**Hand-over after the visit to the spraying contractors' co-operative**

They spray rice terraces and orchards where tractors can't go. They want an agricultural spraying hexacopter drone that one operator and a pickup can run all day. We would build 300 a year.

What they need:
- Tank of 32 L, payload 32 kg. Empty mass 35 kg with the battery in.
- They own the battery packs: 290 × 174 × 110 mm, 9.5 kg, 51.8 V nominal, 28 Ah, 560 A at most, with an M6 thread and two lengthwise grooves underneath. Their charging plan allows 9.3 kW in loaded hover.
- At least 6 minutes in the air at full weight with a fifth of the charge left.
- Full thrust at least 1.6 times full weight, for gusts on slopes.
- Spray at 8 L/min or more, over a swath of 6 m. Droplet size must be set from the remote, because crops change between flights.
- Between fields it rides in a pickup bed: 1,500 × 1,250 × 850 mm, propellers on. One person makes it ready and stows it without tools, and changes the pack the same way.
- Hard landings on field paths with a full tank: reckon three times full weight on the landing gear.
- It follows the terrain and warns of obstacles ahead, with bought sensors.
- Sun, mud, fertiliser and pesticide, and a hose-down every evening.

Works cost should stay under €6,000 without the pack, tooling spread over two years.

Our side: we are a metal and plastics shop for farm machinery. We don't lay up or cut carbon fibre, so carbon parts must arrive ready to fit. Our moulders won't take solid sections over 6 mm.

## Design

**What the rotors must lift**

Full weight is 35 + 32 = 67 kg, or 657 N. I size on 112 N a rotor, 672 N in all. The propeller follows from the 9.3 kW. For a given thrust, ideal hover power goes with 1/diameter, so a 30 inch propeller would need about 1.2 times the power of a 36 inch one, 11.2 kW against 9.3. A 40 inch one is 1,016 mm across and would push the arms outward. I take 36 × 12 inch, 914 mm. The closest motors are then 986 mm apart, which leaves 72 mm between blade tips.

At 2,800 rpm a rotor gives the 112 N. At 3,850 rpm it gives 112 × (3,850/2,800)² = 212 N, and that is the load case for everything from the blade to the frame. Hover takes about 4.5 N m a rotor, by estimate. The bought sealed outrunner is rated 6.6 N m and peaks at 13; full speed asks 4.5 × 1.89 = 8.5. It drives the propeller directly.

**Arms that stow around each other**

The arm is a bought carbon tube, 40 mm outside and 36 inside, cut and drilled by its supplier. At the outer root clamp's face the lever to the motor is 807 mm, so 212 N makes 171 N m. Over a section modulus of 2,161 mm³ that is 79 MPa. A 30 × 26 tube would see 148 MPa and be 2.5 times softer.

Letting all six arms hang down would be simplest. The nose and tail arms can: their rotors sit 402 mm past the fold, and the lamp at the arm's end stops 45 mm above the ground. The diagonal arms are 632 mm past theirs and would reach 185 mm below it. They must fold across nose and tail. Folded flat, the two at each end would meet in one plane, so I tilt their pins 17°. One arm then rises and the other sinks, and each passes the middle arm with about 17 mm between tubes. Rubber-lined hooks hold them.

The diagonal pin stands nearly upright, so thrust tries to tip the tongue in its fork. Over the tongue's 12 mm, 134 N m would become a couple of 11.2 kN. A latch beside the pin leaves that problem. I put a threaded collar round the joint instead: a 50 mm stub thread of 3 mm pitch pulls the faces together over the full diameter. After three turns by hand it slides clear. The hinge halves are turned from 7075, and their 24 mm bore lets the motor leads and their plug through.

**Thirty-two litres round a battery**

A single tank on the deck would put 32 kg above the rotors' arms. I hang it in two lobes on either side of the frame, joined by a bridge over the top, and the pack slides between them from the tail. The pack meets two stops, and a captive thumb screw enters its M6 thread.

At 300 a year and this cost, the tank is rotationally moulded in HDPE, 3 mm thick; the tool for blow moulding something this large wouldn't pay back. Filler necks and outlets are made separately and spin-welded on. Two bent aluminium rims carry the tank. In a 1.8 g pull-up each rim end takes about 155 N, 115 mm outside its block: 17.8 N m over 159 mm³ is 112 MPa. A 3 g landing makes it 187 MPa, over 5052-H32's yield of 160, so the rims are 6061, hardened to T6 after bending, which bears 240.

**Droplets set by speed**

Pressure nozzles would have to be changed for each crop. A spinning disc sets droplet size by its speed, so I hang one under each diagonal motor, the outermost 1.85 m apart. A 92 mm disc at 14,000 rpm with 1.2 L/min needs 0.020 kg/s × 1,466 rad/s × 0.046² m² = 0.062 N m to spin up the liquid. With drag I estimate 0.073, and its motor is rated 0.075. So the disc runs at 14,000 rpm only up to 1.2 L/min, and at 6,500 at its full 2.5 L/min.

The lobes join only at the top. One pump on a tee would draw air from whichever lobe emptied first. Two diaphragm pumps of 5 L/min each draw from their own lobe and feed two discs.

**Frame, gear and what they are made of**

Two plates 46 mm apart hold twelve tapped clamps, two to an arm. With 83 mm between a diagonal arm's clamps, the outer one takes 2.3 kN. Carbon laminate would save roughly 0.35 kg a plate, but we can't cut it and the cost aim speaks against buying it in. The plates are 2.5 mm 6061, laser-cut.

The landing legs are bought carbon tube, 25 × 21 mm, splayed 16°. My tally of the full weight comes out at 70.2 kg; three times that puts 516 N on each. At the socket's mouth that makes 63 N m, or 82 MPa. A 6 mm plate leads each leg into two root clamps, so the thin floor plate carries little of that moment.

Brackets and tray are bent sheet. Motor mounts and lock collars start as extrusions, since six of each per machine pay for a die. Covers are vacuum-formed ASA over a cheap tool. Blades, discs, guards, caps and necks are injection-moulded. The blades are solid glass-filled nylon, 6 mm at the thickest part of the aerofoil, which is our moulders' limit. Most aluminium is anodised, and most screws are stainless.

**Leads and hoses**

Motor power and signal run inside the tubes, laid in waves that pay out the 50 mm a folded hinge takes. Hoses and disc leads run outside under the diagonal arms on hangers, slack at the fold. Full speed draws about 450 A for seconds. The main leads are 35 mm², bolted to the power board, and the anti-spark plug bears 500 A at peak. That plug is also the isolator.

**Building and servicing it**

The landing gear is joined first, with the pumps on its cross bar. The floor plate with board, tray and sensor mast is lowered on, then clamps, hooks and the finished arms. The top plate closes the frame, followed by covers, tank and propellers; the pack goes in last. The cover screws face outward along the arms, so a key reaches them with the tank on. The gear comes off from below with the frame shut.

**Check against the brief**

- Tank of 32 L: met; 33.7 L to the brim.
- Payload 32 kg: to be tested; the rims that carry it are worked out above.
- Their own packs: the current is met, as full speed's 450 A lies under their 560. The tray is 175 mm wide inside for their 174, which leaves little for bending tolerance, so the fit must be tried with a pack.
- Empty mass 35 kg: missed. My tally is 38.2 kg. Aluminium plates are part of that. Bought-in carbon ones would save only 0.7 kg; would the co-operative accept 38.2?
- Loaded hover 9.3 kW: missed by a little. At 70.2 kg I expect about 9.7 kW. Reaching 9.3 takes 1.7 kg less; could the charging plan bear 9.7?
- Six minutes: 1.45 kWh × 0.8 / 9.7 kW = 7.2 minutes, to be tested.
- Thrust 1.6 times full weight: 6 × 212 / 689 = 1.85 by calculation, to be tested. I estimate that blades both moist and warm may flutter from 3,900 rpm, hardly above the 3,850 they reach. Full speed stays barred until that is tried. The motor controllers cap the speed at 3,600 rpm, still 6 × 185 / 689 = 1.61, and such blades must first spin beyond it, behind a guard, without flutter. As 1.61 leaves almost nothing spare, thrust must be measured at the cap.
- Flow 8 L/min: to be tested. The pumps are rated 10 L/min together, before the losses in the check valves and feed holes.
- Droplet size from the remote: to be tested. The disc's speed can be set, but the finest setting is lost above half flow. Do their crops need it there? Then the disc motors must be stronger.
- Swath 6 m: to be tested.
- Pickup bed: met, at about 1,320 × 1,120 × 750 mm with the blades stowed.
- One person, no tools: the collars and pack screw turn by hand. Nothing cushions a nose or tail arm that is let fall. A label on top of each of those arms tells the operator to hold it while undoing the collar, and to have the hinge checked for cracks after a fall. The hazard stays open: the blow on the hinge's stop must be worked out, and a buffer added if the hinge can't bear it. Handling is to be tested.
- Hard landing: to be tested; only the leg tube and the rims are worked out above.
- Terrain and obstacle sensing: two radars and a camera are fitted; to be tested.
- Sun, chemicals and hose-down: to be tested. The power board and its posts lie bare behind slotted grilles; a coating or cover isn't in the model yet and has to come first.
- Works cost: not costed. Aluminium plates, the rotomoulded tank and formed covers serve it.

Two margins stay thin. The disc motor has almost no torque to spare, and its drag is an estimate: measure it at 14,000 rpm and 1.2 L/min, and if it asks more than 0.075 N m, lower that flow or fit a stronger motor. Full speed's 450 A comes close to the plug's 500. A gust or a low pack could drive it higher, so each motor controller limits its supply to 75 A: 6 × 75 = 450 A leaves 50 for the rest and for the limiters' error.

design.py (build123d, millimetres) builds the pieces and their assembly, and ends with product, the parts list, where each made piece names the folder of its shop programs. Its other words: bodies: what moves as one, the first standing still; joins: how the copies of a body hold; joints: a tree, each at 0 in the pose drawn; stops: copies that meet at the end of a range; cables: drawn only; order: each copy with the way it comes from, and how far; show: about six seconds of the product at work; bends: pressed aside as the other moves; carries: the load of its use; yearly: how many are made in a year; spec: the ratings, loads, sizes and flows of such a product; drives: what moves each axis; tools: tool points with their payload; balances: it walks, flies, swims or balances. Part 1 of 4:

FILE: design.py
"""Agricultural spraying hexacopter: 32 L saddle tank, six folding arms, four disc atomizers. +x is the nose."""
import functools
import math

from build123d import *


# ---------------------------------------------------------------- arms
ARM_Z = 535  # tube axes over the floor
TUBE_D, TUBE_BORE, TUBE_SEAT = 40, 36, 40.1
ROOT_X, ROOT_Y, SWEEP = 168, 197, 66  # where a diagonal arm leaves the frame, and its angle to x
LONG_HINGE, LONG_ARM = 167, 799  # from there to the fold and to the motor
SHORT_HINGE, SHORT_ARM = 436, 838  # nose and tail arms, from the middle
FOLD, DROP, ROLL = 152, 90, 17  # diagonal fold; nose and tail arms as they hang; tilt of the diagonal pins, so that the arms stack
INNER_TUBE = 260
# name, root, heading, fold, motor, roll of the hinge, range, propeller angle; even ones turn clockwise
ARMS = [
    ("front left", (ROOT_X, ROOT_Y), SWEEP, LONG_HINGE, LONG_ARM, 180 + ROLL, FOLD, 35),
    ("rear left", (-ROOT_X, ROOT_Y), 180 - SWEEP, LONG_HINGE, LONG_ARM, ROLL, FOLD, 22),
    ("front right", (ROOT_X, -ROOT_Y), -SWEEP, LONG_HINGE, LONG_ARM, ROLL, FOLD, 93),
    ("rear right", (-ROOT_X, -ROOT_Y), 180 + SWEEP, LONG_HINGE, LONG_ARM, 180 + ROLL, FOLD, 50),
    ("tail", (0, 0), 180, SHORT_HINGE, SHORT_ARM, -90, DROP, 160),
    ("nose", (0, 0), 0, SHORT_HINGE, SHORT_ARM, -90, DROP, 100),
]

# Folding joint; z runs along the arm from the pin, y toward it. Sections are (radius, z).
PIN_Y, PIN_D, PIN_L, PIN_HOLE, KNUCKLE_R = 18, 5, 24, 5.05, 5  # the pin is bonded in the fork, since 7075 cracks under the lasting stress of a press fit
TONGUE_W, FORK_GAP, KNUCKLE_ROOM, POCKET_Y, POCKET_R = 12, 12.2, 7.5, 7, 3
HINGE_R, LEAD_R, LEAD_BREAK = 24, 12, 0.8  # the bore passes an XT90 plug, and its mouths are broken for the leads
DROP_ROOM = HINGE_R - PIN_Y  # at nose and tail the fork is only so deep, and its floor stops the back of the tongue
BEVEL = (180 - FOLD) / 2  # the faces that meet when the arm is folded
LINK_FACE, LINK_ROOM, LINK_FLOOR, LINK_SLEEVE = 14, 16, 30, 86  # a diagonal arm's halves meet so far beyond the pin, and the outer one swings clear on a link
SOCKET_FLOOR, INNER_DOG, OUTER_DOG, PIN_SPOT_D, PIN_SPOT_X = 20, -52, 58, 8, PIN_L / 2
INNER_DOG_D, OUTER_DOG_D = 4, 3  # the outer socket's thin wall takes a finer thread
LOCK_THREAD, LOCK_PITCH, LOCK_FROM, LOCK_TO, LOCK_TRAVEL = 50, 3, -17, -8, 45  # stub trapezoidal thread
STUB_ROOT, COLLAR_CREST, COLLAR_THREAD_R, THREAD_TIP, THREAD_ANGLE, THREAD_START = 24.1, 24.2, 25.1, 1.3, 30, -21
COLLAR_START = THREAD_START + THREAD_TIP + (COLLAR_THREAD_R - STUB_ROOT) * math.tan(math.radians(THREAD_ANGLE / 2))  # drawn tight: its flanks bear on the stub's
INNER_OUT = [(22.5, -66), (23, -65.5), (23, -19), (LOCK_THREAD / 2, LOCK_FROM), (LOCK_THREAD / 2, LOCK_TO - 1), (HINGE_R, LOCK_TO), (HINGE_R, KNUCKLE_R)]
INNER_BORE = [(20.55, -66), (TUBE_SEAT / 2, -65.5), (TUBE_SEAT / 2, -SOCKET_FLOOR), (LEAD_R + 1, -SOCKET_FLOOR), (LEAD_R, -19), (LEAD_R, KNUCKLE_R)]
OUTER_OUT = [(HINGE_R, -KNUCKLE_R), (HINGE_R, 23), (22.25, 23), (22.25, 31), (21.9, 35), (21.9, 70), (21.3, 72)]  # the O-ring drags only while the thread is in
OUTER_BORE = [(LEAD_R, -KNUCKLE_R), (LEAD_R, 19), (LEAD_R + 1, SOCKET_FLOOR), (TUBE_SEAT / 2, SOCKET_FLOOR), (TUBE_SEAT / 2, 71.5), (20.55, 72)]
FORK_OUT, FORK_BORE = INNER_OUT[:-1] + [(HINGE_R, LINK_FACE)], INNER_BORE[:-1] + [(LEAD_R, LINK_FACE)]
LINK_OUT = OUTER_OUT[:-2] + [(21.9, LINK_SLEEVE - 2), (21.3, LINK_SLEEVE)]
LINK_BORE = [OUTER_BORE[0], (LEAD_R, LINK_FLOOR - 1), (LEAD_R + 1, LINK_FLOOR), (TUBE_SEAT / 2, LINK_FLOOR), (TUBE_SEAT / 2, LINK_SLEEVE - 0.5), (20.55, LINK_SLEEVE)]
COLLAR_OUT = [(26.25, LOCK_FROM), (26.75, -16.5), (26.75, -9), (28.3, -7), (28.3, 18), (26.75, 20), (25.2, 31)]
COLLAR_BORE = [(25.3, LOCK_FROM), (COLLAR_CREST, -16), (COLLAR_CREST, LOCK_TO), (25.25, LOCK_TO), (25.25, -3), (24.04, -3), (24.04, 23), (22.7, 23), (22.35, 23.35), (22.35, 31)]
O_RING_BORE, O_RING_CORD, O_RING_Z, O_RING_GROOVE = 44, 1.5, 28, 2  # its drag keeps the collar from shaking loose
COLLAR_RIBS, COLLAR_RIB_R, COLLAR_ROOT_R, COLLAR_RAW_BORE = 16, 28, 27, 43

# Motor mount, controller and lamp; x runs outward from the motor's axis, z up from the tube's axis.
MOUNT_X, MOUNT_R, MOUNT_TOP, FLANGE_T = (-68, 55), 23, 24, 3.5
FLANGE_W, FLANGE_NECK_W, FLANGE_L, FLANGE_R = 70, 48, 64, 6
KEEL_W, KEEL_Z, KEEL_TOP_L, KEEL_L, KEEL_R, SLIT = 18, -42, 76, 62, 6, 2
MOTOR_SCREWS = [(x, y) for x in (-22, 22) for y in (-29, 29)]
PINCH_X, PINCH_Z, MOUNT_DOG, LAMP_SCREW_X, TUBE_END = 25, -30, -55, 48, 41
STALK_SCREWS = [(20, 5), (-20, -5)]
ESC_X, ESC_W, ESC_TOP, ESC_SCREWS, ESC_FEED = -166, 46, 46, [(-62, -20), (-62, 20)], -122
ESC_LIP, ESC_LIP_T, ESC_SEAM_Z, ESC_PAD = 9, 3, 28, (18, 32, 1.5)
TIE_WIDE, TIE_NARROW = (7.6, 1.5, (6.5, 9, 11)), (4.8, 1.2, (5.4, 7.6, 8))  # cable ties: width, thickness, head
LAMP_D, LAMP_L, LAMP_GROOVES = 46, 15, (3.5, 6.5, 9.5)
LABEL_X, LABEL_L, LABEL_W, LABEL_T = -310, 70, 32, 0.2  # on the nose and tail arms, beyond the open collar
HANGER_W, HANGER_DROP, HANGER_EYE, HANGER_X = 8, 41, 14, (-714, -442, -215)

# Motor 10015, bought sealed
MOTOR_R, BASE_R, BASE_TOP, STATOR_R, STATOR_TOP, BELL_TOP, MOTOR_SHAFT_D, MOTOR_TAP = 55, 56.5, 38, 50, 63, 76, 12, 10
BASE_OUT = [(BASE_R - 0.5, MOUNT_TOP), (BASE_R, 24.5), (BASE_R, BASE_TOP - 0.5), (BASE_R - 0.5, BASE_TOP), (STATOR_R, BASE_TOP), (STATOR_R, STATOR_TOP)]
BASE_VENTS, BASE_VENT_R, BASE_VENT_D, BASE_NOTCH = 8, 44.5, 12, (19, 28.5, 7)  # the notch of the phase leads: width, floor, height
BELL_HEM, BELL_SLOTS, BELL_SLOT_W, BELL_SLOT_Z, SPIGOT_D, SPIGOT_H = 39, 18, 8, (66, 69), 15.96, 3
BELL_OUT = [(MOTOR_R - 0.5, BELL_HEM), (MOTOR_R, BELL_HEM + 0.5), (MOTOR_R, 71.5), (54, 72.5), (24, BELL_TOP), (SPIGOT_D / 2, BELL_TOP), (SPIGOT_D / 2, BELL_TOP + SPIGOT_H - 0.5), (7.5, BELL_TOP + SPIGOT_H)]
BELL_BORE = [(STATOR_R + 0.5, BELL_HEM), (STATOR_R + 0.5, STATOR_TOP + 1), (9, STATOR_TOP + 1), (9, STATOR_TOP + 0.1), (MOTOR_SHAFT_D / 2, STATOR_TOP + 0.1), (MOTOR_SHAFT_D / 2, 27), (0, 27), (0, BELL_TOP + SPIGOT_H)]

# Propeller 36 x 12 inch, folding; z from the top of the bell
BLADE_SWING = 120  # the posts stop it
PROP_D, PIVOT_X, HUB_T, HUB_PAD_D, HUB_BAR_W, HUB_BORE, HUB_BLEND = 914, 33, 9, 42, 24, 16, 6
HUB_SCREWS = [(x, y) for x in (-11, 11) for y in (-11, 11)]  # 31 bolt circle
HUB_SINK_D, HUB_SINK = 8, 1.5  # the heads lie under the swing of the blades' roots
POST_D, POST_X, WASHER_T, ROOT_T, ROOT_D = 7, 13, 1, 10, 32
EYE_T, EYE_RINGS = 6, (7.6, 9.6, 11.4)  # the eye is solid; on each face stand a collar round the bore and a friction ring under the spring
SLEEVE_D, SLEEVE_PLAY, SLEEVE_BORE, SLEEVE_PILOT, SLEEVE_BREAK = 10, 0.03, 6.2, 1.5, 0.3  # hub and plate both hold the sleeve, and the bolt is drawn tight on it
SPRING_D, SPRING_BORE, SPRING_T, SPRING_FREE, SPRING_ROOM = 20, 10.2, 0.5, 1.15, 0.8  # a disc spring presses with 225 N, for 0.8 N m of friction
SPRING_Z = HUB_T + ROOT_T + 2 * WASHER_T
PLATE_Z, PLATE_T, PLATE_WAIST = SPRING_Z + SPRING_ROOM, 4, 14
SLEEVE_L = PLATE_Z - HUB_T + 2 * SLEEVE_PILOT
# along the blade, leading edge, trailing edge, pitch angle, thickness, edge land, camber
BLADE_ROWS = [
    (7, 13.5, -13.5, 0, 5.6, 5, 0), (26, 14.5, -15, 2, 5.8, 4.6, 0), (50, 18, -22, 11, 6, 3, 0.6), (80, 24, -35, 18, 6, 1.4, 1.6),
    (115, 27, -41, 18, 6, 1, 2.3), (160, 27, -39, 14.5, 6, 1, 2.4), (215, 25, -34, 11.5, 5.8, 1, 2.1), (275, 22, -29, 9.3, 5, 1, 1.8),
    (335, 19, -24, 7.8, 4, 1, 1.5), (390, 16, -19, 6.8, 2.8, 1, 1.1), (PROP_D / 2 - PIVOT_X, 10, -15, 6.3, 1.8, 1, 0.7),
]
BLADE_STATIONS = [(0, 0), (0.05, 0.6), (0.15, 0.92), (0.28, 1), (0.55, 0.72), (0.8, 0.33), (1, 0)]  # share of the chord, share of the thickness

# Atomizer, under a diagonal motor
PAD_T, PAD_HOLE = 7, 5.3  # squeezed to 6
STALK_D, STALK_WALL, STALK_SEAT, STALK_Z, STALK_PORT_Z, STALK_PORT_D = 25, 1.5, 25.1, (-171, -48), -76, 8
GRIP_D, GRIP_Z, GRIP_EAR_R, GRIP_EAR_T, GRIP_BLEND = 36, (-62, -48), 7, 6, 3.5  # the eared clamp at the stalk's top
GRIP_LUG_W, GRIP_LUG_Y, GRIP_LUG_R, GRIP_SLIT, GRIP_SCREW_Y = 16, 27, 2, 1.5, 22
CAN_D, CAN_Z, CAN_SCREW_R, FEED_Z, FEED_R = 46, (-215, -175), 19.75, -208.5, 12.5
CAN_GROOVES, CAN_GROOVE_W, CAN_GROOVE_R = (-194, -196.5, -199, -201.5), 1, 22.6
DISC_PLUG_X, DISC_PLUG_L, DISC_PLUG_D = -58, 44, 9.5
HOSE_TIE_Z, HOSE_TIE_R, HOSE_TIE_TURN = -122, 17, 125
CAN_ROOM_D, LID_RECESS_D, PILOT_Z, PILOT_PLAY = 33, 26, -178, 0.04  # the lid's pilot ring centres the motor on the can, so that the shaft runs true in its seal
PILOT_R = (CAN_ROOM_D - PILOT_PLAY) / 2
LID_PILOT = [(PILOT_R - 0.5, PILOT_Z), (PILOT_R, PILOT_Z + 0.5), (PILOT_R, CAN_Z[1])]
LID_RECESS = [(LID_RECESS_D / 2 + 0.5, PILOT_Z), (LID_RECESS_D / 2, PILOT_Z + 0.5), (LID_RECESS_D / 2, CAN_Z[1])]
LID_OUT = [(22.5, CAN_Z[1]), (CAN_D / 2, -174.5), (CAN_D / 2, -171.5), (22.5, STALK_Z[0]), (15.5, STALK_Z[0]), (15.5, -162), (14, -157)]
LID_BORE = [(3, CAN_Z[1]), (3, STALK_Z[0]), (12.55, STALK_Z[0]), (12.55, -157.5), (13.05, -157)]
CAN_OUT = [(22.5, CAN_Z[0]), (CAN_D / 2, -214.5), (CAN_D / 2, -175.5), (22.5, CAN_Z[1])]
CAN_BORE = [(8.5, CAN_Z[0]), (8, -214), (8, -207.7), (5, -207.7), (5, -202), (CAN_ROOM_D / 2, -202), (CAN_ROOM_D / 2, -175.5), (CAN_ROOM_D / 2 + 0.5, CAN_Z[1])]
DISC_MOTOR_SCREWS, LID_PORT = [(8, 0), (-8, 0)], (0, 8)
GUARD_R, GUARD_Z, GUARD_TEETH, GUARD_WALL = 45, (-229.5, -224, -220), 48, 2.2
DISC_R, DISC_Z, DISC_SEAT_Z, DISC_VANES, DISC_RIBS = 46, -233, -224, 12, 4
# The dish, from its lip inward: its underside falls in two steps, and rises again to sink the nut
DISC_UNDER = [(DISC_R, DISC_Z), (38, -234, 1.2), (34, -240, 3), (24, -240.5, 1), (22, -243, 2), (10, -243, 2), (9.5, DISC_Z, 1)]
DISC_OVER = [(DISC_R, -231), (36.7, -232, 3), (32.8, -237.9, 1), (22.9, -238.4, 2.5), (20.9, -240.8, 1), (12.1, -240.8, 1), (11.6, -230.8, 3), (6.4, -230.8, 0.8), (6.2, DISC_SEAT_Z)]
DISC_HUB_D, DISC_HUB_GRIP, DISC_HUB_BORE, DISC_FLANGE_D, DISC_FLANGE_T = 8, 0.06, 5.04, 11, 1  # the nut clamps this steel hub, not the acetal
DISC_FLAT, DISC_FLAT_PLAY = 2, 0.05  # the shaft's flat, from its axis

# ---------------------------------------------------------------- centre frame
CLAMP_W, CLAMP_H, CLAMP_T, CLAMP_BOLT_Y, CLAMP_SLIT, CLAMP_LEAD_IN = 60, 46, 18, 25, 1.5, 0.5
LONG_CLAMPS, SHORT_CLAMPS = (-17, -100), (232, 166)
CLINCH = {3: (4.2, 6.3, 1.5), 4: (5.4, 7.9, 2)}  # self-clinching nuts by thread: hole, body, height
DECK_T = 2.5
FLOOR_Z, DECK_Z = ARM_Z - CLAMP_H / 2 - DECK_T, ARM_Z + CLAMP_H / 2 + DECK_T
DECK_CORNER = [(243, 31, 6), (191.5, 31, 4), (191.5, 178, 4), (144, 206, 4), (117.5, 206, 3), (117.5, 146, 28)]
GRILLE_X, GRILLE_Y, GRILLE_L, GRILLE_WALL, GRILLE_DEPTH = 184, 94, 124, 3, 8
GRILLE_TABS, GRILLE_TAB_L, GRILLE_FINS, GRILLE_PITCH = (-40, 0, 40), 20, 6, 9.5  # the middle tabs take the hook's load into the plates
SIDE_Y, SIDE_L, SIDE_TABS, SIDE_TAB_L = 140, 236, (-70, 70), 20  # two walls keep spray and spills out of the board's bay
HOOK_Y, HOOK_T, HOOK_SCREW_Z, HOOK_MOUTH, HOOK_R, HOOK_THROAT = GRILLE_Y, 10, 11, 16, 25.5, 45
HOOK_OUTLINE = [(192, -20, 2), (212, -20, 6), (272, 29, 12), (311, 38, 5), (315, 58), (301, 92), (301, 108, 3), (256, 108, 6), (204, 19, 3), (192, 19, 2)]
LINER_R, LINER_MOUTH, ANTENNA_SCREW = 21.2, 38, (268, 102)
RIM_D, RIM_WALL, RIM_X, RIM_Y, RIM_SLOPE, RIM_R, RIM_SCREW_Y = 12, 3, 123.5, (158, 215, 320), 10, 36, 167
RIM_Z = DECK_Z - DECK_T - RIM_D / 2
RIM_LOW_Z = RIM_Z - (RIM_Y[2] - RIM_Y[1]) * math.tan(math.radians(RIM_SLOPE))
BLOCK_Y, BLOCK_L, BLOCK_T, BLOCK_H, BLOCK_SCREW_Y = 182.5, 45, 10, CLAMP_H - RIM_D, 12.5  # a block bears each end of a rim, which is undrilled where it bends most
BOARD_L, BOARD_W, BOARD_R, BOARD_T, BOARD_LIFT = 130, 110, 4, 3.2, 8
BOARD_SCREWS = [(x, y) for x in (-59, 59) for y in (-49, 49)]
ARM_SOCKETS, SOCKET_PINS = [(42, 26), (-42, 26), (42, -26), (-42, -26), (-42, 0), (42, 0)], 10.9  # XT90, facing the nose and the tail
MAIN_X, MAIN_D, AUX_SOCKETS, AUX_PINS = (22, -22), 12, [(14, 41), (-14, 41)], 5  # plus and minus of the main lead; XT30
MAIN_PADS, MAIN_PORTS = [[(x, y) for x in MAIN_X] for y in (-14, -126)]  # the ports lie beside the battery's tray
TERMINAL_D, TERMINAL_H, TERMINAL_HOLE, TERMINAL_TAP = 16, 22, 8.4, 17
LUG_W, LUG_T, LUG_END, LUG_BARREL, LUG_TUBE, LUG_BORE = 16, 2.4, 31, 15, 10.6, 8.2
BUSHING_D, BUSHING_FLATS, BUSHING_L, BUSHING_HEAD, BUSHING_HEAD_T, BUSHING_PANEL, BUSHING_CORD = 22.2, 20, 18, 26, 8, 3.2, 12.2
DECK_PORTS, FLOOR_PORTS, PORT_D = [(0, 74), (0, -74)], [(150, 58), (150, -58)], 30
LEAD_PORTS, LEAD_PORT_D = [(174, 150), (-174, 150), (174, -150), (-174, -150)], 14
# name, place, length, width, height, grams
AVIONICS = [
    ("Flight controller", (0, 0), 73, 46, 18, 90), ("Power module", (-66, 68), 54, 40, 14, 45), ("CAN hub", (68, -66), 62, 50, 16, 60),
    ("Radio", (-68, -66), 66, 52, 26, 110), ("Spray controller", (72, 68), 82, 48, 20, 120),
]
EAR, SOCKET_PITCH, SOCKET_Z = 6, 12, 8  # from a box's end to its screw; its rows of sockets

# ---------------------------------------------------------------- landing gear and what hangs under the frame
LEG_X, SKID_Y, SKID_Z, SPLAY, LEG_D, LEG_BORE = 143, 274, 14, 16, 25, 21
LEG_PLATE_T, LEG_PLATE_W, LEG_PLATE_EAR, LEG_PLATE_PAD, LEG_PLATE_R = 6, 30, 14, 44, 3  # it leads a leg's moment into two root clamps, and comes off from below
LEG_L = (FLOOR_Z - LEG_PLATE_T - SKID_Z) / math.cos(math.radians(SPLAY))  # skid's axis to the leg plate
LEG_FOOT, LEG_HEAD, BAR_AT, FOOT_BOLT, SOCKET_BOLT = 14, 18, 126, 34, -48
SOCKET_OUT = [(15, -64), (15.5, -63.5), (15.5, -19), (21, -13), (21, 7)]
SOCKET_BORE = [(13.05, -64), (12.55, -63.5), (12.55, -LEG_HEAD), (4, -LEG_HEAD), (4, 7)]
SOCKET_SCREWS = [(x, y) for x in (-10, 10) for y in (-10, 10)]
FOOT_OUT = [(10, -11.5), (15.5, -6), (15.5, 45), (14, 50)]
FOOT_BORE = [(0, -11.5), (0, LEG_FOOT), (12.55, LEG_FOOT), (12.55, 49.5), (13.05, 50)]
WHIP_AT, WHIP_OFF, WHIP_L, WHIP_D, WHIP_BASE = 420, 25, 100, 7, 9  # link antennas: up the rear legs and inboard of them
SKID_L, SKID_D, SKID_WALL, SKID_SLEEVE_L, SKID_SLEEVE_WALL = 620, 18, 1.5, 150, 5.3
BAR_D, BAR_WALL, BAR_PAST, CROSS_X, PLUG_HEAD = 16, 2, 6.5, 105, 3
BAR_Y, BAR_Z = SKID_Y - BAR_AT * math.sin(math.radians(SPLAY)), SKID_Z + BAR_AT * math.cos(math.radians(SPLAY))
CROSS_L = 2 * (BAR_Y - BAR_D / 2 - PLUG_HEAD)
PLUG_OUT = [(5.45, -18), (5.95, -17.5), (5.95, 0), (BAR_D / 2, 0), (BAR_D / 2, 2 * PLUG_HEAD)]
SHEET_T, SHEET_R = 2, 2  # brackets and tray: thickness, inside bend radius
BATTERY_X, BATTERY_W, BATTERY_Z, BATTERY_LOCK = (-160, 130), 174, (388, 498), (-125, 25)
TRAY_X, TRAY_W, TRAY_LIP_L, TRAY_LIP_Y = (-144, 126), 175, 170, 112
TRAY_STOP_Y, TRAY_STOP_W, TRAY_STOP_H, FERRULE_HOLE, FERRULE_H = 45, 36, 24, 10.5, 14  # the pack is pushed against two stops, and a captive screw finds its thread
TRAY_SCREWS = [(x, y) for x in (-70, 0, 70) for y in (-104, 104)]
TRAY_H, TRAY_NOTCH = FLOOR_Z - BATTERY_Z[0] + SHEET_T, 12
TRAY_WINDOWS, TRAY_WINDOW, TRAY_HATCH = (-88, -8, 72), (58, 64, 74, 8), (45, 110, 130, 10)  # places; height or place, then sizes and radius
TERRAIN_RADAR, TERRAIN_SIZE = (-55, 0), (70, 70, 20)  # toward the tail, where no hose or bar crosses its beam
TERRAIN_SCREWS = [(TERRAIN_RADAR[0], side * (TERRAIN_SIZE[0] / 2 + EAR)) for side in (1, -1)]
PUMP_Y, PUMP_L, PUMP_W, PUMP_H, PUMP_BOLT_Y = 138, 90, 60, 46, 20
PUMP_SCREWS = [(22, 36), (-22, -36)]
PUMP_SHELF, PUMP_WALL, PUMP_LOW, PUMP_HIGH = 72, 86, 37, 53  # along each leg of the bracket, from its corner
PUMP_CORNER = (CROSS_X + BAR_D / 2 + SHEET_T, PUMP_Y, BAR_Z - 16)
MAST_X, MAST_T, MAST_R, MAST_W, MAST_LIP, MAST_DROP, MAST_SCREWS = 182, 5, 7.5, 44, 32, 130, [(22, -12), (22, 12)]
METER_AT, RADAR_AT, MAST_HOLE_Y = -42, -110, 12  # down the mast from the floor plate
CAMERA_AT, CAMERA_D, CAMERA_X, CAMERA_BAND, CAMERA_LUG = 368, 38, (14, 38), (30, 14), (10, 23, 19)  # up the front right leg; its band's diameter and width; its lug's width, reach and screw
MAIN_PLUG, BATTERY_PLUG, PLUG_L = (-256, -172, 340), (-236, -160, 228), 50

# ---------------------------------------------------------------- tank and covers
# Each swell is the hull of its corner points (x, y, z), grown by its edge radius; the points are mirrored.
TANK_WALL, TANK_R, TANK_BLEND = 3, 8, 2
TANK_SCREW_X, TANK_NUT_D, TANK_NUT_L, TANK_NUT_FLANGE, TANK_NUT_T = 75, 12, 12, 18, 3  # four screws draw the tank down on its rims
SHOULDER_Y, RIM_FALL = (222, 327), math.tan(math.radians(RIM_SLOPE))
SEAT_Z = RIM_Z + (RIM_D / 2 + TANK_R) / math.cos(math.radians(RIM_SLOPE)) - (SHOULDER_Y[0] - RIM_Y[1]) * RIM_FALL  # the shoulder lies on the rim's slope
LEDGE_Z = RIM_LOW_Z + RIM_D / 2 + TANK_NUT_T  # and is level over the nuts
LEDGE_Y = SHOULDER_Y[0] + (SEAT_Z - LEDGE_Z - TANK_R) / RIM_FALL
SHOULDER_X = [139 - 0.2 * (y - SHOULDER_Y[0]) for y in (SHOULDER_Y[0], LEDGE_Y, SHOULDER_Y[1])]
BRIDGE = [(113, 235, 638), (113, 235, 652), (113, 135, 673), (96, 135, 684), (56, 135, 690), (90, 215, 671)]
SHOULDER = [
    (105, 110, 646), (105, 110, 668), (SHOULDER_X[0], SHOULDER_Y[0], SEAT_Z), (SHOULDER_X[0], SHOULDER_Y[0], 649), (SHOULDER_X[1], LEDGE_Y, LEDGE_Z + TANK_R),
    (SHOULDER_X[2], SHOULDER_Y[1], LEDGE_Z + TANK_R), (SHOULDER_X[2], SHOULDER_Y[1], 622), (106, 316, 646), (112, 248, 665),
]
BULGE = [(96, 312, 564), (54, 353, 566), (96, 312, 612), (54, 353, 604), (50, 345, 626), (52, 310, 640)]
PLINTH = [(58, 312, 634), (58, 140, 660), (42, 284, 673), (46, 252, 686), (48, 160, 686)]
HUMP = [(72, 135, 678), (72, 55, 678), (52, 110, 705), (52, 92, 705)]
LOBE = [(107, 175, 632), (90, 158, 632), (90, 291, 632), (107, 274, 632), (105, 176, 346), (88, 159, 346), (88, 290, 346), (105, 273, 346), (92, 176, 318), (92, 273, 318)]
BUTTRESS = [(50, 300, 600), (78, 300, 600), (28, 280, 600), (92, 280, 600), (51, 299, 470), (77, 299, 470), (29, 280, 420), (91, 280, 420)]
LOBE_FOOT = [(101, 181, 360), (85, 165, 360), (85, 284, 360), (101, 268, 360), (100, 182, 293), (84, 166, 293), (84, 283, 293), (100, 267, 293)]
LOBE_FLOOR = [(-82, 186, 267), (-82, 260, 267), (35, 196, 243), (35, 238, 243), (76, 192, 258), (76, 246, 258)]
OUTLET_X, OUTLET_Y, SUMP_Z, OUTLET_HOLE = 50, 212, 216, 16
SUMP = [(OUTLET_X + sx * half, OUTLET_Y + sy * half, z) for half, z in ((12, SUMP_Z + TANK_R), (36, 290)) for sx in (1, -1) for sy in (1, -1)]
NECK_Y, STUB_D, NECK_Z, FILLER_D, RIM_TOP = 197, 110, (665, 705), 90, 727
# Neck and cap have a moulded thread of two turns, which tapers with the cap's draft
NECK_R, NECK_WALL, NECK_FOOT, NECK_SPIGOT, NECK_FLANGE, FILLER_DRAFT = 52, 3, NECK_Z[1] - RIM_TOP, 4, (54, 2), 1.5
NECK_PITCH, NECK_TURNS, NECK_THREAD_R, NECK_THREAD_Z, BEAD_TIP, BEAD_ANGLE = 5, 2, 53.4, -12, 0.9, 60
CAP_BORE_R, CAP_THREAD_R, CAP_H, CAP_WALL, CAP_RIBS, VALVE_HOLE = 53.2, 52.6, 24, 3, 24, 8
GASKET_D, GASKET_BORE, GASKET_T, GASKET_SQUEEZE = 2 * CAP_BORE_R + 0.2, 90, 3, 0.9
CAP_THREAD_Z = NECK_THREAD_Z + GASKET_SQUEEZE - BEAD_TIP - (NECK_THREAD_R - CAP_THREAD_R) * math.tan(math.radians(BEAD_ANGLE / 2))  # drawn tight: its flanks bear on the neck's
BOSS_OUT = [(11.5, -9), (12, -8.5), (12, 0), (7.9, 0), (7.9, TANK_WALL)]
OUTLET_THREAD, OUTLET_PITCH, HOSE_D = 12, 1.5, 10
COVER_T, COVER_R, COVER_BACK, COVER_Z, COVER_SIDE = 1.4, 3, 124, 559, (148, 208)
COVER_TRIM_Y, COVER_TRIM = 136, 17  # from here its back edge follows the tank's shoulder, at this angle
CHEEK_SECTION = [(110, 676), (148, 652), (209, 530), (110, 530)]
CHEEK = [(x, COVER_SIDE[1] - (x - COVER_SIDE[0]) / math.tan(math.radians(SWEEP)), z) for x, z in CHEEK_SECTION]  # the outer facet is square to the arm under it
CHEEK += [(x, y, z) for (x, z), y in zip(CHEEK_SECTION, (64, 84, 40, 30))] + [(166, 40, 616)]
PANEL = [(100, 80, 525), (165, 52, 525), (165, 52, 615), (100, 80, 672), (120, 80, 667)]
SNOUT = [(120, 56, 535), (262, 40, 535), (262, 32, 535), (120, 54, 605), (178, 47, 600), (245, 40, 563), (120, 41, 618), (178, 37, 612), (248, 32, 571)]
CLIP_W, CLIP_H, CLIP_SCREW_Z, COVER_WASHER_T = 14, 22, 16, 1


# ---------------------------------------------------------------- places
def facing(point, way):
    """The place of a screw or nut whose own z points that way."""
    return Location(Plane(point, z_dir=way))


UP, DOWN = (0, 0, 1), (0, 0, -1)
ALONG = Rot(0, 90, 0)  # lays a piece's own z along its arm
ENDS = [Rot(0, 0, 0), Rot(0, 0, 180)]  # nose and tail are alike
ROOTS = [Pos(*a[1], ARM_Z) * Rot(0, 0, a[2]) for a in ARMS]
HINGES = [root * Pos(a[3], 0, 0) * Rot(a[5], 0, 0) * ALONG for root, a in zip(ROOTS, ARMS)]
MOTORS = [root * Pos(a[4], 0, 0) for root, a in zip(ROOTS, ARMS)]
SPRAYERS = MOTORS[:4]
HEADS = [sprayer * Rot(0, 0, 180) for sprayer in SPRAYERS]  # each atomizer's feed faces the frame
STOWED = Plane(HINGES[2] * Pos(0, PIN_Y, 0) * Rot(-FOLD, 0, 0) * Pos(0, -PIN_Y, 0))  # the upper arm at the nose, folded
HOOK_SEAT = tuple((STOWED.origin + STOWED.z_dir * (HOOK_Y - STOWED.origin.Y) / STOWED.z_dir.Y - Vector(0, 0, ARM_Z)))[::2]
HUBS = [Pos(motor.position) * Pos(0, 0, BELL_TOP) * Rot(0, 0, a[7]) for motor, a in zip(MOTORS, ARMS)]
PIVOTS = [hub * end * Pos(PIVOT_X, 0, 0) for hub in HUBS for end in ENDS]
CLAMPS = [root * Pos(s, 0, 0) for k, root in enumerate(ROOTS) for s in (LONG_CLAMPS if k < 4 else SHORT_CLAMPS)]
BOLTS = [(p.X, p.Y) for clamp in CLAMPS for y in (CLAMP_BOLT_Y, -CLAMP_BOLT_Y) for p in [(clamp * Pos(0, y, 0)).position]]
CLIP_ARMS = (0, 2, 1, 3)  # a cover clip lies under both bolts of their outer clamps: two at the nose, two at the tail
CLIP_BOLTS = [4 * k + n for k in CLIP_ARMS for n in (0, 1)]
CLIPS = [CLAMPS[2 * k] * Pos(0, 0, DECK_Z - ARM_Z) * Rot(0, 0, -90) for k in CLIP_ARMS]
LEG_BOLTS, END_BOLTS = BOLTS[:16], BOLTS[16:]  # under the diagonal arms, and under nose and tail
OUTER_SIDE = (-1, 1, 1, -1)  # the side of each diagonal arm that faces its own end of the frame
FLANKS = [end * Pos(0, 0, ARM_Z) * flip for end in ENDS for flip in (Rot(0, 0, 0), Rot(180, 0, 0))]  # a grille with its upper or lower hook
SKIDS = [end * Pos(0, SKID_Y, SKID_Z) * Rot(SPLAY, 0, 0) for end in ENDS]
LEGS = [skid * Pos(x, 0, 0) for skid in SKIDS for x in (LEG_X, -LEG_X)]
SOCKETS = [Pos((leg * Pos(0, 0, LEG_L)).position) for leg in LEGS]
WHIPS = [leg * Pos(0, 0, WHIP_AT) * Rot(0, 0, -90) for leg in LEGS[1:3]]
PUMPS = [Pos(PUMP_CORNER) * Pos(-PUMP_LOW, 0, 0) * Rot(0, 180, 0), Pos(PUMP_CORNER) * Pos(0, 0, PUMP_HIGH) * Rot(0, 90, 0)]
MAST = Pos(MAST_X, 0, FLOOR_Z)
CAMERA = LEGS[3] * Pos(0, 0, CAMERA_AT) * Rot(0, 0, 180)
OUTLETS = [Pos(OUTLET_X, side * OUTLET_Y, SUMP_Z) * Rot(0, 0, -side * 90) for side in (1, -1)]
NECKS = [Pos(0, y, RIM_TOP) for y in (NECK_Y, -NECK_Y)]
CAN_SCREWS = [(CAN_SCREW_R * math.cos(math.radians(a)), CAN_SCREW_R * math.sin(math.radians(a))) for a in (60, 180, 300)]
CLIP_REACH = Plane(CLIPS[0]).to_local_coords(Vector(COVER_SIDE)).Y + COVER_R - COVER_T
AVIONIC_SCREWS = [(x + side * (length / 2 + EAR), y) for _, (x, y), length, *_ in AVIONICS for side in (1, -1)]
RIM_SCREWS = [(sx * RIM_X, sy * RIM_SCREW_Y) for sy in (1, -1) for sx in (1, -1)]
BLOCKS = [end * Pos(x, BLOCK_Y, FLOOR_Z + DECK_T) for end in ENDS for x in (RIM_X, -RIM_X)]
BLOCK_SCREWS = [(block.position.X, block.position.Y + y) for block in BLOCKS for y in (BLOCK_SCREW_Y, -BLOCK_SCREW_Y)]
TANK_SCREWS = [(sx * TANK_SCREW_X, sy * RIM_Y[2]) for sy in (1, -1) for sx in (1, -1)]
BOARD_Z = FLOOR_Z + DECK_T + BOARD_LIFT + BOARD_T
LEG_SCREWS = [(socket.position.X + x, socket.position.Y + y) for socket in SOCKETS for x, y in SOCKET_SCREWS]
FLOOR_NUTS = TRAY_SCREWS + [(MAST_X + x, y) for x, y in MAST_SCREWS]
STANDING = (Align.CENTER, Align.CENTER, Align.MIN)
HANGING = (Align.CENTER, Align.CENTER, Align.MAX)


# ---------------------------------------------------------------- sketches and features that several pieces use
def outline(corners, plane=Plane.XY):
    """A closed outline; a third number rounds that corner."""
    with BuildSketch(plane) as shape:
        Polygon(*[c[:2] for c in corners], align=None)
        for c in corners:
            if len(c) > 2:
                fillet(shape.vertices().sort_by_distance((c[0], c[1], 0))[0], c[2])
    return shape.sketch


def turned(outside, bore=None):
    """The half section of a round piece, from its outside and its bore."""
    bore = bore or [(0, outside[0][1]), (0, outside[-1][1])]
    return outline(outside + bore[::-1], Plane.XZ)


def drill(point, way, d, depth, tip=0):
    """Cuts a hole from point along way; tip is the size of the drill that leaves its point in it."""
    with Locations(facing(point, way)):
        Cylinder(d / 2, depth, align=STANDING, mode=Mode.SUBTRACT)
        if tip:
            Cylinder(tip / 2, depth + 3, align=STANDING, mode=Mode.SUBTRACT)
            with Locations((0, 0, depth + 3)):
                Cone(tip / 2, 0, 0.18 * tip, align=STANDING, mode=Mode.SUBTRACT)


def swell(points, radius):
    """A faceted body with rounded edges."""
    with BuildPart() as body:
        ConvexPolyhedron(points)
        offset(amount=radius, kind=Kind.ARC)
    return body.part


def both_x(points):
    return [(side * x, y, z) for x, y, z in points for side in (1, -1)]


def other_x(points):
    return [(-x, y, z) for x, y, z in points]


def other_y(points):
    return [(x, -y, z) for x, y, z in points]


def ring(outside, bore, height):
    with BuildPart() as part:
        with BuildSketch():
            Circle(outside / 2)
            Circle(bore / 2, mode=Mode.SUBTRACT)
        extrude(amount=height)
    return part.part


def angle_section(first, second, plane, thickness=SHEET_T, radius=SHEET_R):
    """A bent strip with its outer corner at the origin and legs of these signed lengths."""
    a, b = math.copysign(thickness, first), math.copysign(thickness, second)
    return outline([(0, 0, radius + thickness), (first, 0), (first, b), (a, b, radius), (a, second), (0, second)], plane)


# ---------------------------------------------------------------- tank and covers
def creases(part):
    """The tank's edges at which two faces meet at an angle, below the tops of its necks."""
    sides = {}
    for face in part.faces():
        for edge in face.edges():
            sides.setdefault(edge, []).append(face.normal_at(edge @ 0.5))
    return [edge for edge, normals in sides.items() if normals[0].get_angle(normals[-1]) > 3 and edge.center().Z < NECK_Z[1] - TANK_WALL - 1]


@functools.cache
def tank_body(wall=0):
    """The tank's outside, or with wall the room in it. One half is built and mirrored."""
    swells = (both_x(SHOULDER), both_x(LOBE), BUTTRESS, other_x(BUTTRESS), both_x(LOBE_FOOT) + LOBE_FLOOR, SUMP, both_x(BULGE), both_x(PLINTH), both_x(HUMP))
    with BuildPart() as body:
        add(swell(both_x(BRIDGE + other_y(BRIDGE)), TANK_R - wall))
        for points in swells:
            add(swell(points, TANK_R - wall))
            fillet(creases(body.part), TANK_BLEND + wall)
        with Locations((0, NECK_Y, NECK_Z[0])):
            Cylinder(STUB_D / 2 - wall, NECK_Z[1] - NECK_Z[0] - wall, align=STANDING)
        fillet(creases(body.part), TANK_BLEND + wall)
        fillet(body.faces().filter_by(Plane.XY).filter_by_position(Axis.Z, NECK_Z[1] - wall - 0.1, NECK_Z[1] - wall + 0.1).edges(), 1.5)
        split(bisect_by=Plane.XZ, keep=Keep.BOTTOM)
        mirror(about=Plane.XZ)
    return body.part


def make_tank():
    with BuildPart() as tank:
        add(tank_body())
        add(tank_body(TANK_WALL), mode=Mode.SUBTRACT)
        for neck, outlet in zip(NECKS, OUTLETS):
            drill(neck.position, DOWN, FILLER_D, RIM_TOP - NECK_Z[1] + TANK_WALL + 1)
            drill(outlet.position, UP, OUTLET_HOLE, 2 * TANK_WALL)
        for x, y in TANK_SCREWS:
            drill((x, y, LEDGE_Z), UP, TANK_NUT_D + 0.2, TANK_NUT_L)
    return tank.part


def thread_bead(crest, way, start):
    """The filler's thread; it widens from its crest outward (way 1) or inward (-1), into the wall that bears it."""
    flank = 1.6 * math.tan(math.radians(BEAD_ANGLE / 2)) + BEAD_TIP / 2
    section = [(crest, start - BEAD_TIP / 2), (crest + way * 1.6, start - flank), (crest + way * 1.6, start + flank), (crest, start + BEAD_TIP / 2)]
    with BuildPart() as bead:
        with BuildLine():
            Helix(NECK_PITCH, NECK_TURNS * NECK_PITCH, crest, (0, 0, start), cone_angle=-FILLER_DRAFT)
        sweep(outline(section, Plane.XZ), is_frenet=True)
    return bead.part


def make_filler_neck():
    """z = 0 is its rim; its floor is spin-welded to the tank."""
    spigot, mouth, (flange, thick), low, floor = FILLER_D / 2 - 0.1, NECK_R - NECK_WALL, NECK_FLANGE, NECK_FOOT - NECK_SPIGOT, NECK_FOOT + NECK_WALL
    outside = [(spigot - 0.1, low), (spigot, NECK_FOOT), (flange, NECK_FOOT), (flange, NECK_FOOT + thick), (NECK_R, NECK_FOOT + thick, 0.8), (NECK_R, 0, 0.8)]
    with BuildPart() as neck:
        revolve(turned(outside, [(spigot - NECK_WALL - 0.2, low), (spigot - NECK_WALL, floor, 2), (mouth - 0.4, floor, 1.5), (mouth, 0, 0.8)]))
        add(thread_bead(NECK_THREAD_R, -1, NECK_THREAD_Z))
    return neck.part


def make_tank_cap():
    """z = 0 is the gasket's face."""
    top, r = GASKET_T + CAP_WALL, CAP_BORE_R
    mouth = r + (CAP_H - CAP_WALL) * math.tan(math.radians(FILLER_DRAFT))
    with BuildPart() as cap:
        revolve(outline([(mouth, top - CAP_H), (r + 2.8, top - CAP_H), (r + 2.4, top, 3), (VALVE_HOLE / 2, top), (VALVE_HOLE / 2, GASKET_T), (r, GASKET_T, 0.8)], Plane.XZ))
        with BuildSketch(Plane.XY.offset(top - CAP_H)):
            with PolarLocations(r + 2.5, CAP_RIBS):
                RectangleRounded(2.6, 5, 1)
        extrude(amount=CAP_H - 4, taper=1)
        add(thread_bead(CAP_THREAD_R, 1, CAP_THREAD_Z))
    return cap.part


def make_cap_gasket():
    return ring(GASKET_D, GASKET_BORE, GASKET_T)


def make_outlet_boss():
    with BuildPart() as boss:
        revolve(turned(BOSS_OUT, [(OUTLET_THREAD / 2, BOSS_OUT[0][1]), (OUTLET_THREAD / 2, TANK_WALL)]))
    return boss.part


@functools.cache
def cover_body(wall=0):
    with BuildPart() as body:
        for points in (CHEEK, other_y(CHEEK), PANEL + other_y(PANEL), SNOUT + other_y(SNOUT)):
            add(swell(points, COVER_R - wall))
    return body.part


def cover_holes():
    """Mouth and direction of the two screw holes."""
    return [((clip * Pos(0, CLIP_REACH + COVER_T, CLIP_SCREW_Z)).position, -Plane(clip).y_dir) for clip in CLIPS[:2]]


def make_cover():
    with BuildPart() as cover:
        add(cover_body())
        add(cover_body(COVER_T), mode=Mode.SUBTRACT)
        kept = [(COVER_BACK, COVER_TRIM_Y), (COVER_BACK + 100 * math.tan(math.radians(COVER_TRIM)), COVER_TRIM_Y + 100), (300, COVER_TRIM_Y + 100)]
        extrude(outline(kept + [(x, -y) for x, y in kept[::-1]], Plane.XY.offset(COVER_Z)), 200, dir=UP, mode=Mode.INTERSECT)
        for mouth, way in cover_holes():
            drill(mouth - way, way, 3.4, 4)
    return cover.part


def clip_foot():
    with BuildSketch() as foot:
        SlotCenterToCenter(2 * CLAMP_BOLT_Y, CLIP_W)
        with GridLocations(2 * CLAMP_BOLT_Y, 0, 2, 1):
            Circle(4.5 / 2, mode=Mode.SUBTRACT)
    return foot.sketch


def make_cover_clip():
    """Its screw faces out along the arm, where a key reaches it with the tank on."""
    with BuildPart() as clip:
        extrude(angle_section(-CLIP_REACH, CLIP_H, Plane((0, CLIP_REACH, 0), x_dir=(0, 1, 0), z_dir=(1, 0, 0))), CLIP_W / 2, both=True)
        extrude(clip_foot(), SHEET_T)
        drill((0, CLIP_REACH, CLIP_SCREW_Z), (0, -1, 0), CLINCH[3][0], SHEET_T)
    return clip.part


def rim_corners():
    """The tube's centre line, from corner to corner."""
    half = [Vector(RIM_X, RIM_Y[0], RIM_Z), Vector(RIM_X, RIM_Y[1], RIM_Z), Vector(RIM_X, RIM_Y[2], RIM_LOW_Z)]
    return half + [Vector(-p.X, p.Y, p.Z) for p in half[::-1]]


def make_tank_rim():
    """It is bent soft, then hardened to T6."""
    corners = rim_corners()
    with BuildPart() as rim:
        with BuildLine():
            start = corners[0]
            for before, corner, after in zip(corners, corners[1:], corners[2:]):
                come, go = (corner - before).normalized(), (after - corner).normalized()
                reach = RIM_R * math.tan(math.radians(come.get_angle(go)) / 2)
                Line(start, corner - come * reach)
                start = corner + go * reach
                TangentArc(corner - come * reach, start, tangent=come)
            Line(start, corners[-1])
        with BuildSketch(Plane(corners[0], z_dir=(0, 1, 0))):
            Circle(RIM_D / 2)
            Circle(RIM_D / 2 - RIM_WALL, mode=Mode.SUBTRACT)
        sweep()
        for places, z, d in ((RIM_SCREWS[:2], RIM_Z, 4.5), (TANK_SCREWS[:2], RIM_LOW_Z, 5.5)):
            for x, y in places:
                drill((x, y, z + RIM_D), DOWN, d, 2 * RIM_D)
    return rim.part


def make_rim_block():
    with BuildPart() as block:
        Box(BLOCK_T, BLOCK_L, BLOCK_H, align=STANDING)
        drill((0, RIM_SCREW_Y - BLOCK_Y, BLOCK_H), DOWN, 4, 12, tip=3.3)
        for y in (BLOCK_SCREW_Y, -BLOCK_SCREW_Y):
            drill((0, y, 0), UP, 4, 10, tip=3.3)
    return block.part


# ---------------------------------------------------------------- centre frame
def deck_sketch():
    """What both frame plates share: outline, cable ports and the slots of the grilles and side walls."""
    half = DECK_CORNER + [(-x, y, r) for x, y, r in DECK_CORNER[::-1]]
    with BuildSketch() as deck:
        add(outline(half + [(x, -y, r) for x, y, r in half[::-1]]))
        for places, d in ((FLOOR_PORTS, PORT_D), (LEAD_PORTS, LEAD_PORT_D)):
            with Locations(*places):
                Circle(d / 2, mode=Mode.SUBTRACT)
        with Locations(*[(sx * (GRILLE_X + GRILLE_WALL / 2), sy * (GRILLE_Y + tab)) for sx in (1, -1) for sy in (1, -1) for tab in GRILLE_TABS]):
            SlotCenterToCenter(GRILLE_TAB_L, GRILLE_WALL + 0.3, rotation=90, mode=Mode.SUBTRACT)
        with Locations(*[(x, side * SIDE_Y) for x in SIDE_TABS for side in (1, -1)]):
            SlotCenterToCenter(SIDE_TAB_L, DECK_T + 0.3, mode=Mode.SUBTRACT)
    return deck.sketch


def make_top_plate():
    with BuildPart() as plate:
        extrude(deck_sketch(), DECK_T)
        for places, d in ((BOLTS + RIM_SCREWS, 4.5), (AVIONIC_SCREWS, CLINCH[3][0]), (DECK_PORTS, PORT_D)):
            with Locations(*places):
                Hole(d / 2)
    return plate.part


def make_floor_plate():
    with BuildPart() as plate:
        extrude(deck_sketch(), DECK_T)
        with BuildSketch():
            with Locations(*MAIN_PORTS):
                Circle(BUSHING_D / 2)
                Rectangle(BUSHING_FLATS, 2 * BUSHING_D, mode=Mode.INTERSECT)
        extrude(amount=DECK_T, mode=Mode.SUBTRACT)
        for places, d in ((FLOOR_NUTS, CLINCH[4][0]), (BOLTS + BLOCK_SCREWS, 4.5), (LEG_SCREWS, 8.5), (BOARD_SCREWS, 3.4)):  # the socket screws' heads lie in the plate
            with Locations(*places):
                Hole(d / 2)
    return plate.part


def make_side_wall():
    with BuildPart() as wall:
        with BuildSketch():
            Rectangle(SIDE_L, CLAMP_H)
            with Locations(*[(x, 0) for x in SIDE_TABS]):
                RectangleRounded(SIDE_TAB_L, CLAMP_H + 2 * DECK_T, 1)
        extrude(amount=DECK_T)
    return wall.part


def clamp_section():
    with BuildSketch() as section:
        RectangleRounded(CLAMP_H, CLAMP_W, 1)
        Circle(TUBE_SEAT / 2, mode=Mode.SUBTRACT)
        Rectangle(CLAMP_SLIT, CLAMP_W, align=(Align.CENTER, Align.MIN), mode=Mode.SUBTRACT)
    return section.sketch

def make_root_clamp():
    """x points down, z out along the arm. Its lower half is tapped: for the floor's screws, and for the bolts that draw it shut."""
    with BuildPart() as clamp:
        extrude(clamp_section(), CLAMP_T / 2, both=True)
        with Locations((0, 0, CLAMP_T / 2)):
            Cone(TUBE_SEAT / 2, TUBE_SEAT / 2 + CLAMP_LEAD_IN, CLAMP_LEAD_IN, align=HANGING, mode=Mode.SUBTRACT)
        for y in (CLAMP_BOLT_Y, -CLAMP_BOLT_Y):
            drill((-CLAMP_H / 2, y, 0), (1, 0, 0), 4.5, (CLAMP_H + CLAMP_SLIT) / 2)
            drill((CLAMP_H / 2, y, 0), (-1, 0, 0), 4, CLAMP_H / 2)
        drill((-CLAMP_H / 2, 0, 0), (1, 0, 0), 4, CLAMP_H / 2)  # for the dog that sets the arm's roll and length
    return clamp.part


def make_grille():
    """x runs outward along the frame's edge, z out of the frame."""
    fins = [GRILLE_L / 2 - 2 - k * GRILLE_PITCH for k in range(GRILLE_FINS)]
    with BuildPart() as grille:
        with BuildSketch():
            Rectangle(GRILLE_L, CLAMP_H)
            with Locations(*[(tab, 0) for tab in GRILLE_TABS]):
                Rectangle(GRILLE_TAB_L, CLAMP_H + 2 * DECK_T)
            with Locations(*[(side * (x - GRILLE_PITCH / 2), 0) for x in fins[:-1] for side in (1, -1)]):
                SlotOverall(CLAMP_H - 12, 4.5, rotation=90, mode=Mode.SUBTRACT)
        extrude(amount=GRILLE_WALL)
        with BuildSketch(Plane.XY.offset(GRILLE_WALL)):
            with Locations(*[(side * x, 0) for x in fins for side in (1, -1)]):
                Rectangle(2.4, CLAMP_H - 4)
            with Locations(*[(0, z) for z in (HOOK_SCREW_Z, -HOOK_SCREW_Z)]):
                Circle(4.7)
        extrude(amount=GRILLE_DEPTH - GRILLE_WALL, taper=2)
        for z in (HOOK_SCREW_Z, -HOOK_SCREW_Z):
            with Locations((0, z, 0)):
                Cone(2.25, 2.4, GRILLE_DEPTH, align=STANDING, mode=Mode.SUBTRACT)
    return grille.part


def make_arm_hook():
    """x runs outward, y up from the tubes' level. The jaws curl in behind the liner's lips, so that the tube must squeeze them."""
    with BuildPart() as hook:
        with BuildSketch() as shape:
            add(outline(HOOK_OUTLINE))
            with Locations(Pos(HOOK_SEAT) * Rot(0, 0, HOOK_MOUTH)):
                Circle(HOOK_R, mode=Mode.SUBTRACT)
                Rectangle(2 * HOOK_R, HOOK_THROAT, align=(Align.MIN, Align.CENTER), mode=Mode.SUBTRACT)
            fillet(shape.vertices().sort_by_distance((*HOOK_SEAT, 0))[2:4], 2)
        extrude(amount=HOOK_T / 2, both=True)
        drill((*ANTENNA_SCREW, HOOK_T / 2), DOWN, 3.4, HOOK_T)
        for z in (HOOK_SCREW_Z, -HOOK_SCREW_Z):
            drill((GRILLE_X + GRILLE_DEPTH, z, 0), (1, 0, 0), 4, 10, tip=3.3)
    return hook.part


def make_hook_liner():
    """Its two lips close behind the folded arm."""
    with BuildPart() as liner:
        with BuildSketch():
            Circle(HOOK_R)
            Circle(LINER_R, mode=Mode.SUBTRACT)
            Polygon((0, -LINER_MOUTH / 2), (11, -LINER_MOUTH / 2), (30, -30), (30, 30), (11, LINER_MOUTH / 2), (0, LINER_MOUTH / 2), align=None, mode=Mode.SUBTRACT)
        extrude(amount=HOOK_T / 2, both=True)
    return liner.part


def make_power_board():
    with BuildPart() as board:
        with BuildSketch():
            RectangleRounded(BOARD_L, BOARD_W, BOARD_R)
            with Locations(*BOARD_SCREWS):
                Circle(1.6, mode=Mode.SUBTRACT)
            with Locations(*MAIN_PADS):
                Circle(TERMINAL_HOLE / 2, mode=Mode.SUBTRACT)
        extrude(amount=BOARD_T)
    return board.part


# ---------------------------------------------------------------- landing gear
def make_leg():
    with BuildPart() as leg:
        with Locations((0, 0, LEG_FOOT)):
            add(ring(LEG_D, LEG_BORE, LEG_L - LEG_HEAD - LEG_FOOT))
        drill((0, 0, BAR_AT), (-1, 0, 0), BAR_D + 0.1, LEG_D)
        for z in (FOOT_BOLT, BAR_AT, LEG_L + SOCKET_BOLT):
            drill((0, LEG_D, z), (0, -1, 0), 4.2, 2 * LEG_D)
    return leg.part


def make_leg_socket():
    """z runs up the leg, from where its axis meets the leg plate."""
    seat = Plane(Rot(-SPLAY, 0, 0))
    with BuildPart() as socket:
        revolve(turned(SOCKET_OUT, SOCKET_BORE))
        split(bisect_by=seat, keep=Keep.BOTTOM)
        for x, y in SOCKET_SCREWS:
            drill(seat.from_local_coords((x, y, 0)), -seat.z_dir, 4, 7.5, tip=3.3)
        drill((0, 20, SOCKET_BOLT), (0, -1, 0), 4.5, 40)
    return socket.part


def make_leg_plate():
    """Drawn where the front left one lies; the others are turned round or over."""
    arm = Pos(ROOT_X, ROOT_Y) * Rot(0, 0, SWEEP)
    with BuildPart() as plate:
        with BuildSketch() as shape:
            with Locations(*[arm * Pos(s, 0) for s in LONG_CLAMPS]):
                SlotCenterToCenter(2 * CLAMP_BOLT_Y, LEG_PLATE_EAR, rotation=90)
            with Locations(arm * Pos(sum(LONG_CLAMPS) / 2, 0)):
                Rectangle(LONG_CLAMPS[0] - LONG_CLAMPS[1], LEG_PLATE_W)
            with Locations((SOCKETS[0].position.X, SOCKETS[0].position.Y)):
                Circle(LEG_PLATE_PAD / 2)
            fillet(shape.vertices().filter_by(lambda v: abs(abs(Plane(arm).to_local_coords(Vector(v)).Y) - LEG_PLATE_W / 2) < 0.01), LEG_PLATE_R)
        extrude(amount=LEG_PLATE_T / 2, both=True)
        with Locations(*BOLTS[:4], *LEG_SCREWS[:4]):
            Hole(4.5 / 2)
    return plate.part


def make_foot():
    with BuildPart() as foot:
        revolve(outline(FOOT_OUT + FOOT_BORE[::-1], Plane.XZ))
        drill((-20, 0, 0), (1, 0, 0), SKID_D + 0.1, 40)
        for z in (0, FOOT_BOLT):
            drill((0, 20, z), (0, -1, 0), 4.5, 40)
    return foot.part


def tube_along_x(d, wall, length, holes):
    """holes: (x, turn about the tube from y, diameter)."""
    with BuildPart() as tube:
        with BuildSketch(Plane.YZ):
            Circle(d / 2)
            Circle(d / 2 - wall, mode=Mode.SUBTRACT)
        extrude(amount=length / 2, both=True)
        for x, turn, size in holes:
            way = Vector(0, 1, 0).rotate(Axis.X, turn)
            drill(Vector(x, 0, 0) + way * d, -way, size, 2 * d)
    return tube.part


SKID_HOLES = [(x, 0, 4.5) for x in (LEG_X, -LEG_X)]
SIDE_BAR_HOLES = [(side * x, turn, d) for side in (1, -1) for x, turn, d in ((LEG_X, 0, 4.5), (CROSS_X, -SPLAY, 5.5))]
CROSS_BAR_HOLES = [(PUMP_Y + y, 0, 4.5) for y in (PUMP_BOLT_Y, -PUMP_BOLT_Y)]


def make_skid():
    return tube_along_x(SKID_D, SKID_WALL, SKID_L, SKID_HOLES)


def make_skid_sleeve():
    return tube_along_x(2 * SKID_Z, SKID_SLEEVE_WALL, SKID_SLEEVE_L, [])


def make_side_bar():
    return tube_along_x(BAR_D, BAR_WALL, 2 * (LEG_X + BAR_PAST), SIDE_BAR_HOLES)


def make_cross_bar():
    return tube_along_x(BAR_D, BAR_WALL, CROSS_L, CROSS_BAR_HOLES)


def make_bar_plug():
    with BuildPart() as plug:
        revolve(turned(PLUG_OUT, [(2.5, PLUG_OUT[0][1]), (2.5, PLUG_OUT[-1][1])]))
        drill((-BAR_D, 0, PLUG_HEAD + BAR_D / 2), (1, 0, 0), BAR_D, 2 * BAR_D)  # saddle on the side bar
    return plug.part


def make_battery_tray():
    """z = 0 is the underside of its floor."""
    inner, outer, top, big = TRAY_W / 2, TRAY_W / 2 + SHEET_T, TRAY_H, SHEET_R + SHEET_T
    half = [(outer, 0, big), (outer, top - SHEET_T, SHEET_R), (TRAY_LIP_Y, top - SHEET_T), (TRAY_LIP_Y, top), (inner, top, big), (inner, SHEET_T, SHEET_R)]
    with BuildPart() as tray:
        extrude(outline(half + [(-c[0], *c[1:]) for c in half[::-1]], Plane.YZ.offset(TRAY_X[0])), TRAY_X[1] - TRAY_X[0], dir=(1, 0, 0))
        with Locations((TRAY_LIP_L / 2 + 50, 0, top - TRAY_NOTCH), (-TRAY_LIP_L / 2 - 50, 0, top - TRAY_NOTCH)):
            Box(100, 300, 20, align=STANDING, mode=Mode.SUBTRACT)  # the lips pass between the legs
        end = BATTERY_X[1] + SHEET_T
        for y in (TRAY_STOP_Y, -TRAY_STOP_Y):
            extrude(angle_section(TRAY_X[1] - end, TRAY_STOP_H, Plane((end, y, 0), x_dir=(1, 0, 0), z_dir=(0, -1, 0))), TRAY_STOP_W / 2, both=True)
        with BuildSketch(Plane.XZ):
            with Locations(*[(x, TRAY_WINDOW[0]) for x in TRAY_WINDOWS]):
                RectangleRounded(*TRAY_WINDOW[1:])
        extrude(amount=outer, both=True, mode=Mode.SUBTRACT)
        with BuildSketch():
            with Locations((TRAY_HATCH[0], 0)):
                RectangleRounded(*TRAY_HATCH[1:])
            with Locations(BATTERY_LOCK):
                Circle(FERRULE_HOLE / 2)
            with Locations(*TERRAIN_SCREWS):
                Circle(CLINCH[3][0] / 2)
        extrude(amount=SHEET_T, mode=Mode.SUBTRACT)
        for x, y in TRAY_SCREWS:
            drill((x, y, top), DOWN, 4.5, SHEET_T)
    return tray.part


def make_pump_bracket():
    with BuildPart() as bracket:
        extrude(angle_section(-PUMP_SHELF, PUMP_WALL, Plane.XZ), PUMP_L / 2, both=True)
        for x, y in PUMP_SCREWS:
            drill((-PUMP_LOW - x, y, 0), UP, 4.5, SHEET_T)
            drill((0, y, PUMP_HIGH - x), (-1, 0, 0), 4.5, SHEET_T)
        for y in (PUMP_BOLT_Y, -PUMP_BOLT_Y):
            drill((0, y, BAR_Z - PUMP_CORNER[2]), (-1, 0, 0), 4.5, SHEET_T)
    return bracket.part


def make_sensor_mast():
    with BuildPart() as mast:
        extrude(angle_section(MAST_LIP, -MAST_DROP, Plane.XZ, MAST_T, MAST_R), MAST_W / 2, both=True)
        for x, y in MAST_SCREWS:
            drill((x, y, 0), DOWN, 4.5, MAST_T)
        for z in (METER_AT, RADAR_AT):
            for y in (MAST_HOLE_Y, -MAST_HOLE_Y):
                drill((0, y, z), (1, 0, 0), 3.4, MAST_T)
    return mast.part


# ---------------------------------------------------------------- folding joints
def make_inner_tube():
    with BuildPart() as tube:
        with Locations((0, 0, -SOCKET_FLOOR - INNER_TUBE)):
            add(ring(TUBE_D, TUBE_BORE, INNER_TUBE))
        drill((-TUBE_D, 0, INNER_DOG), (1, 0, 0), INNER_DOG_D + 0.1, 2 * TUBE_D)
        for hinge, clamp in ((HINGES[0], CLAMPS[1]), (HINGES[-1], CLAMPS[-1])):  # for the root dog of a diagonal arm, and of nose or tail
            dog = Plane(hinge.inverse() * clamp)
            drill(dog.origin + dog.z_dir * TUBE_D, -dog.z_dir, 4.1, 2 * TUBE_D)
    return tube.part
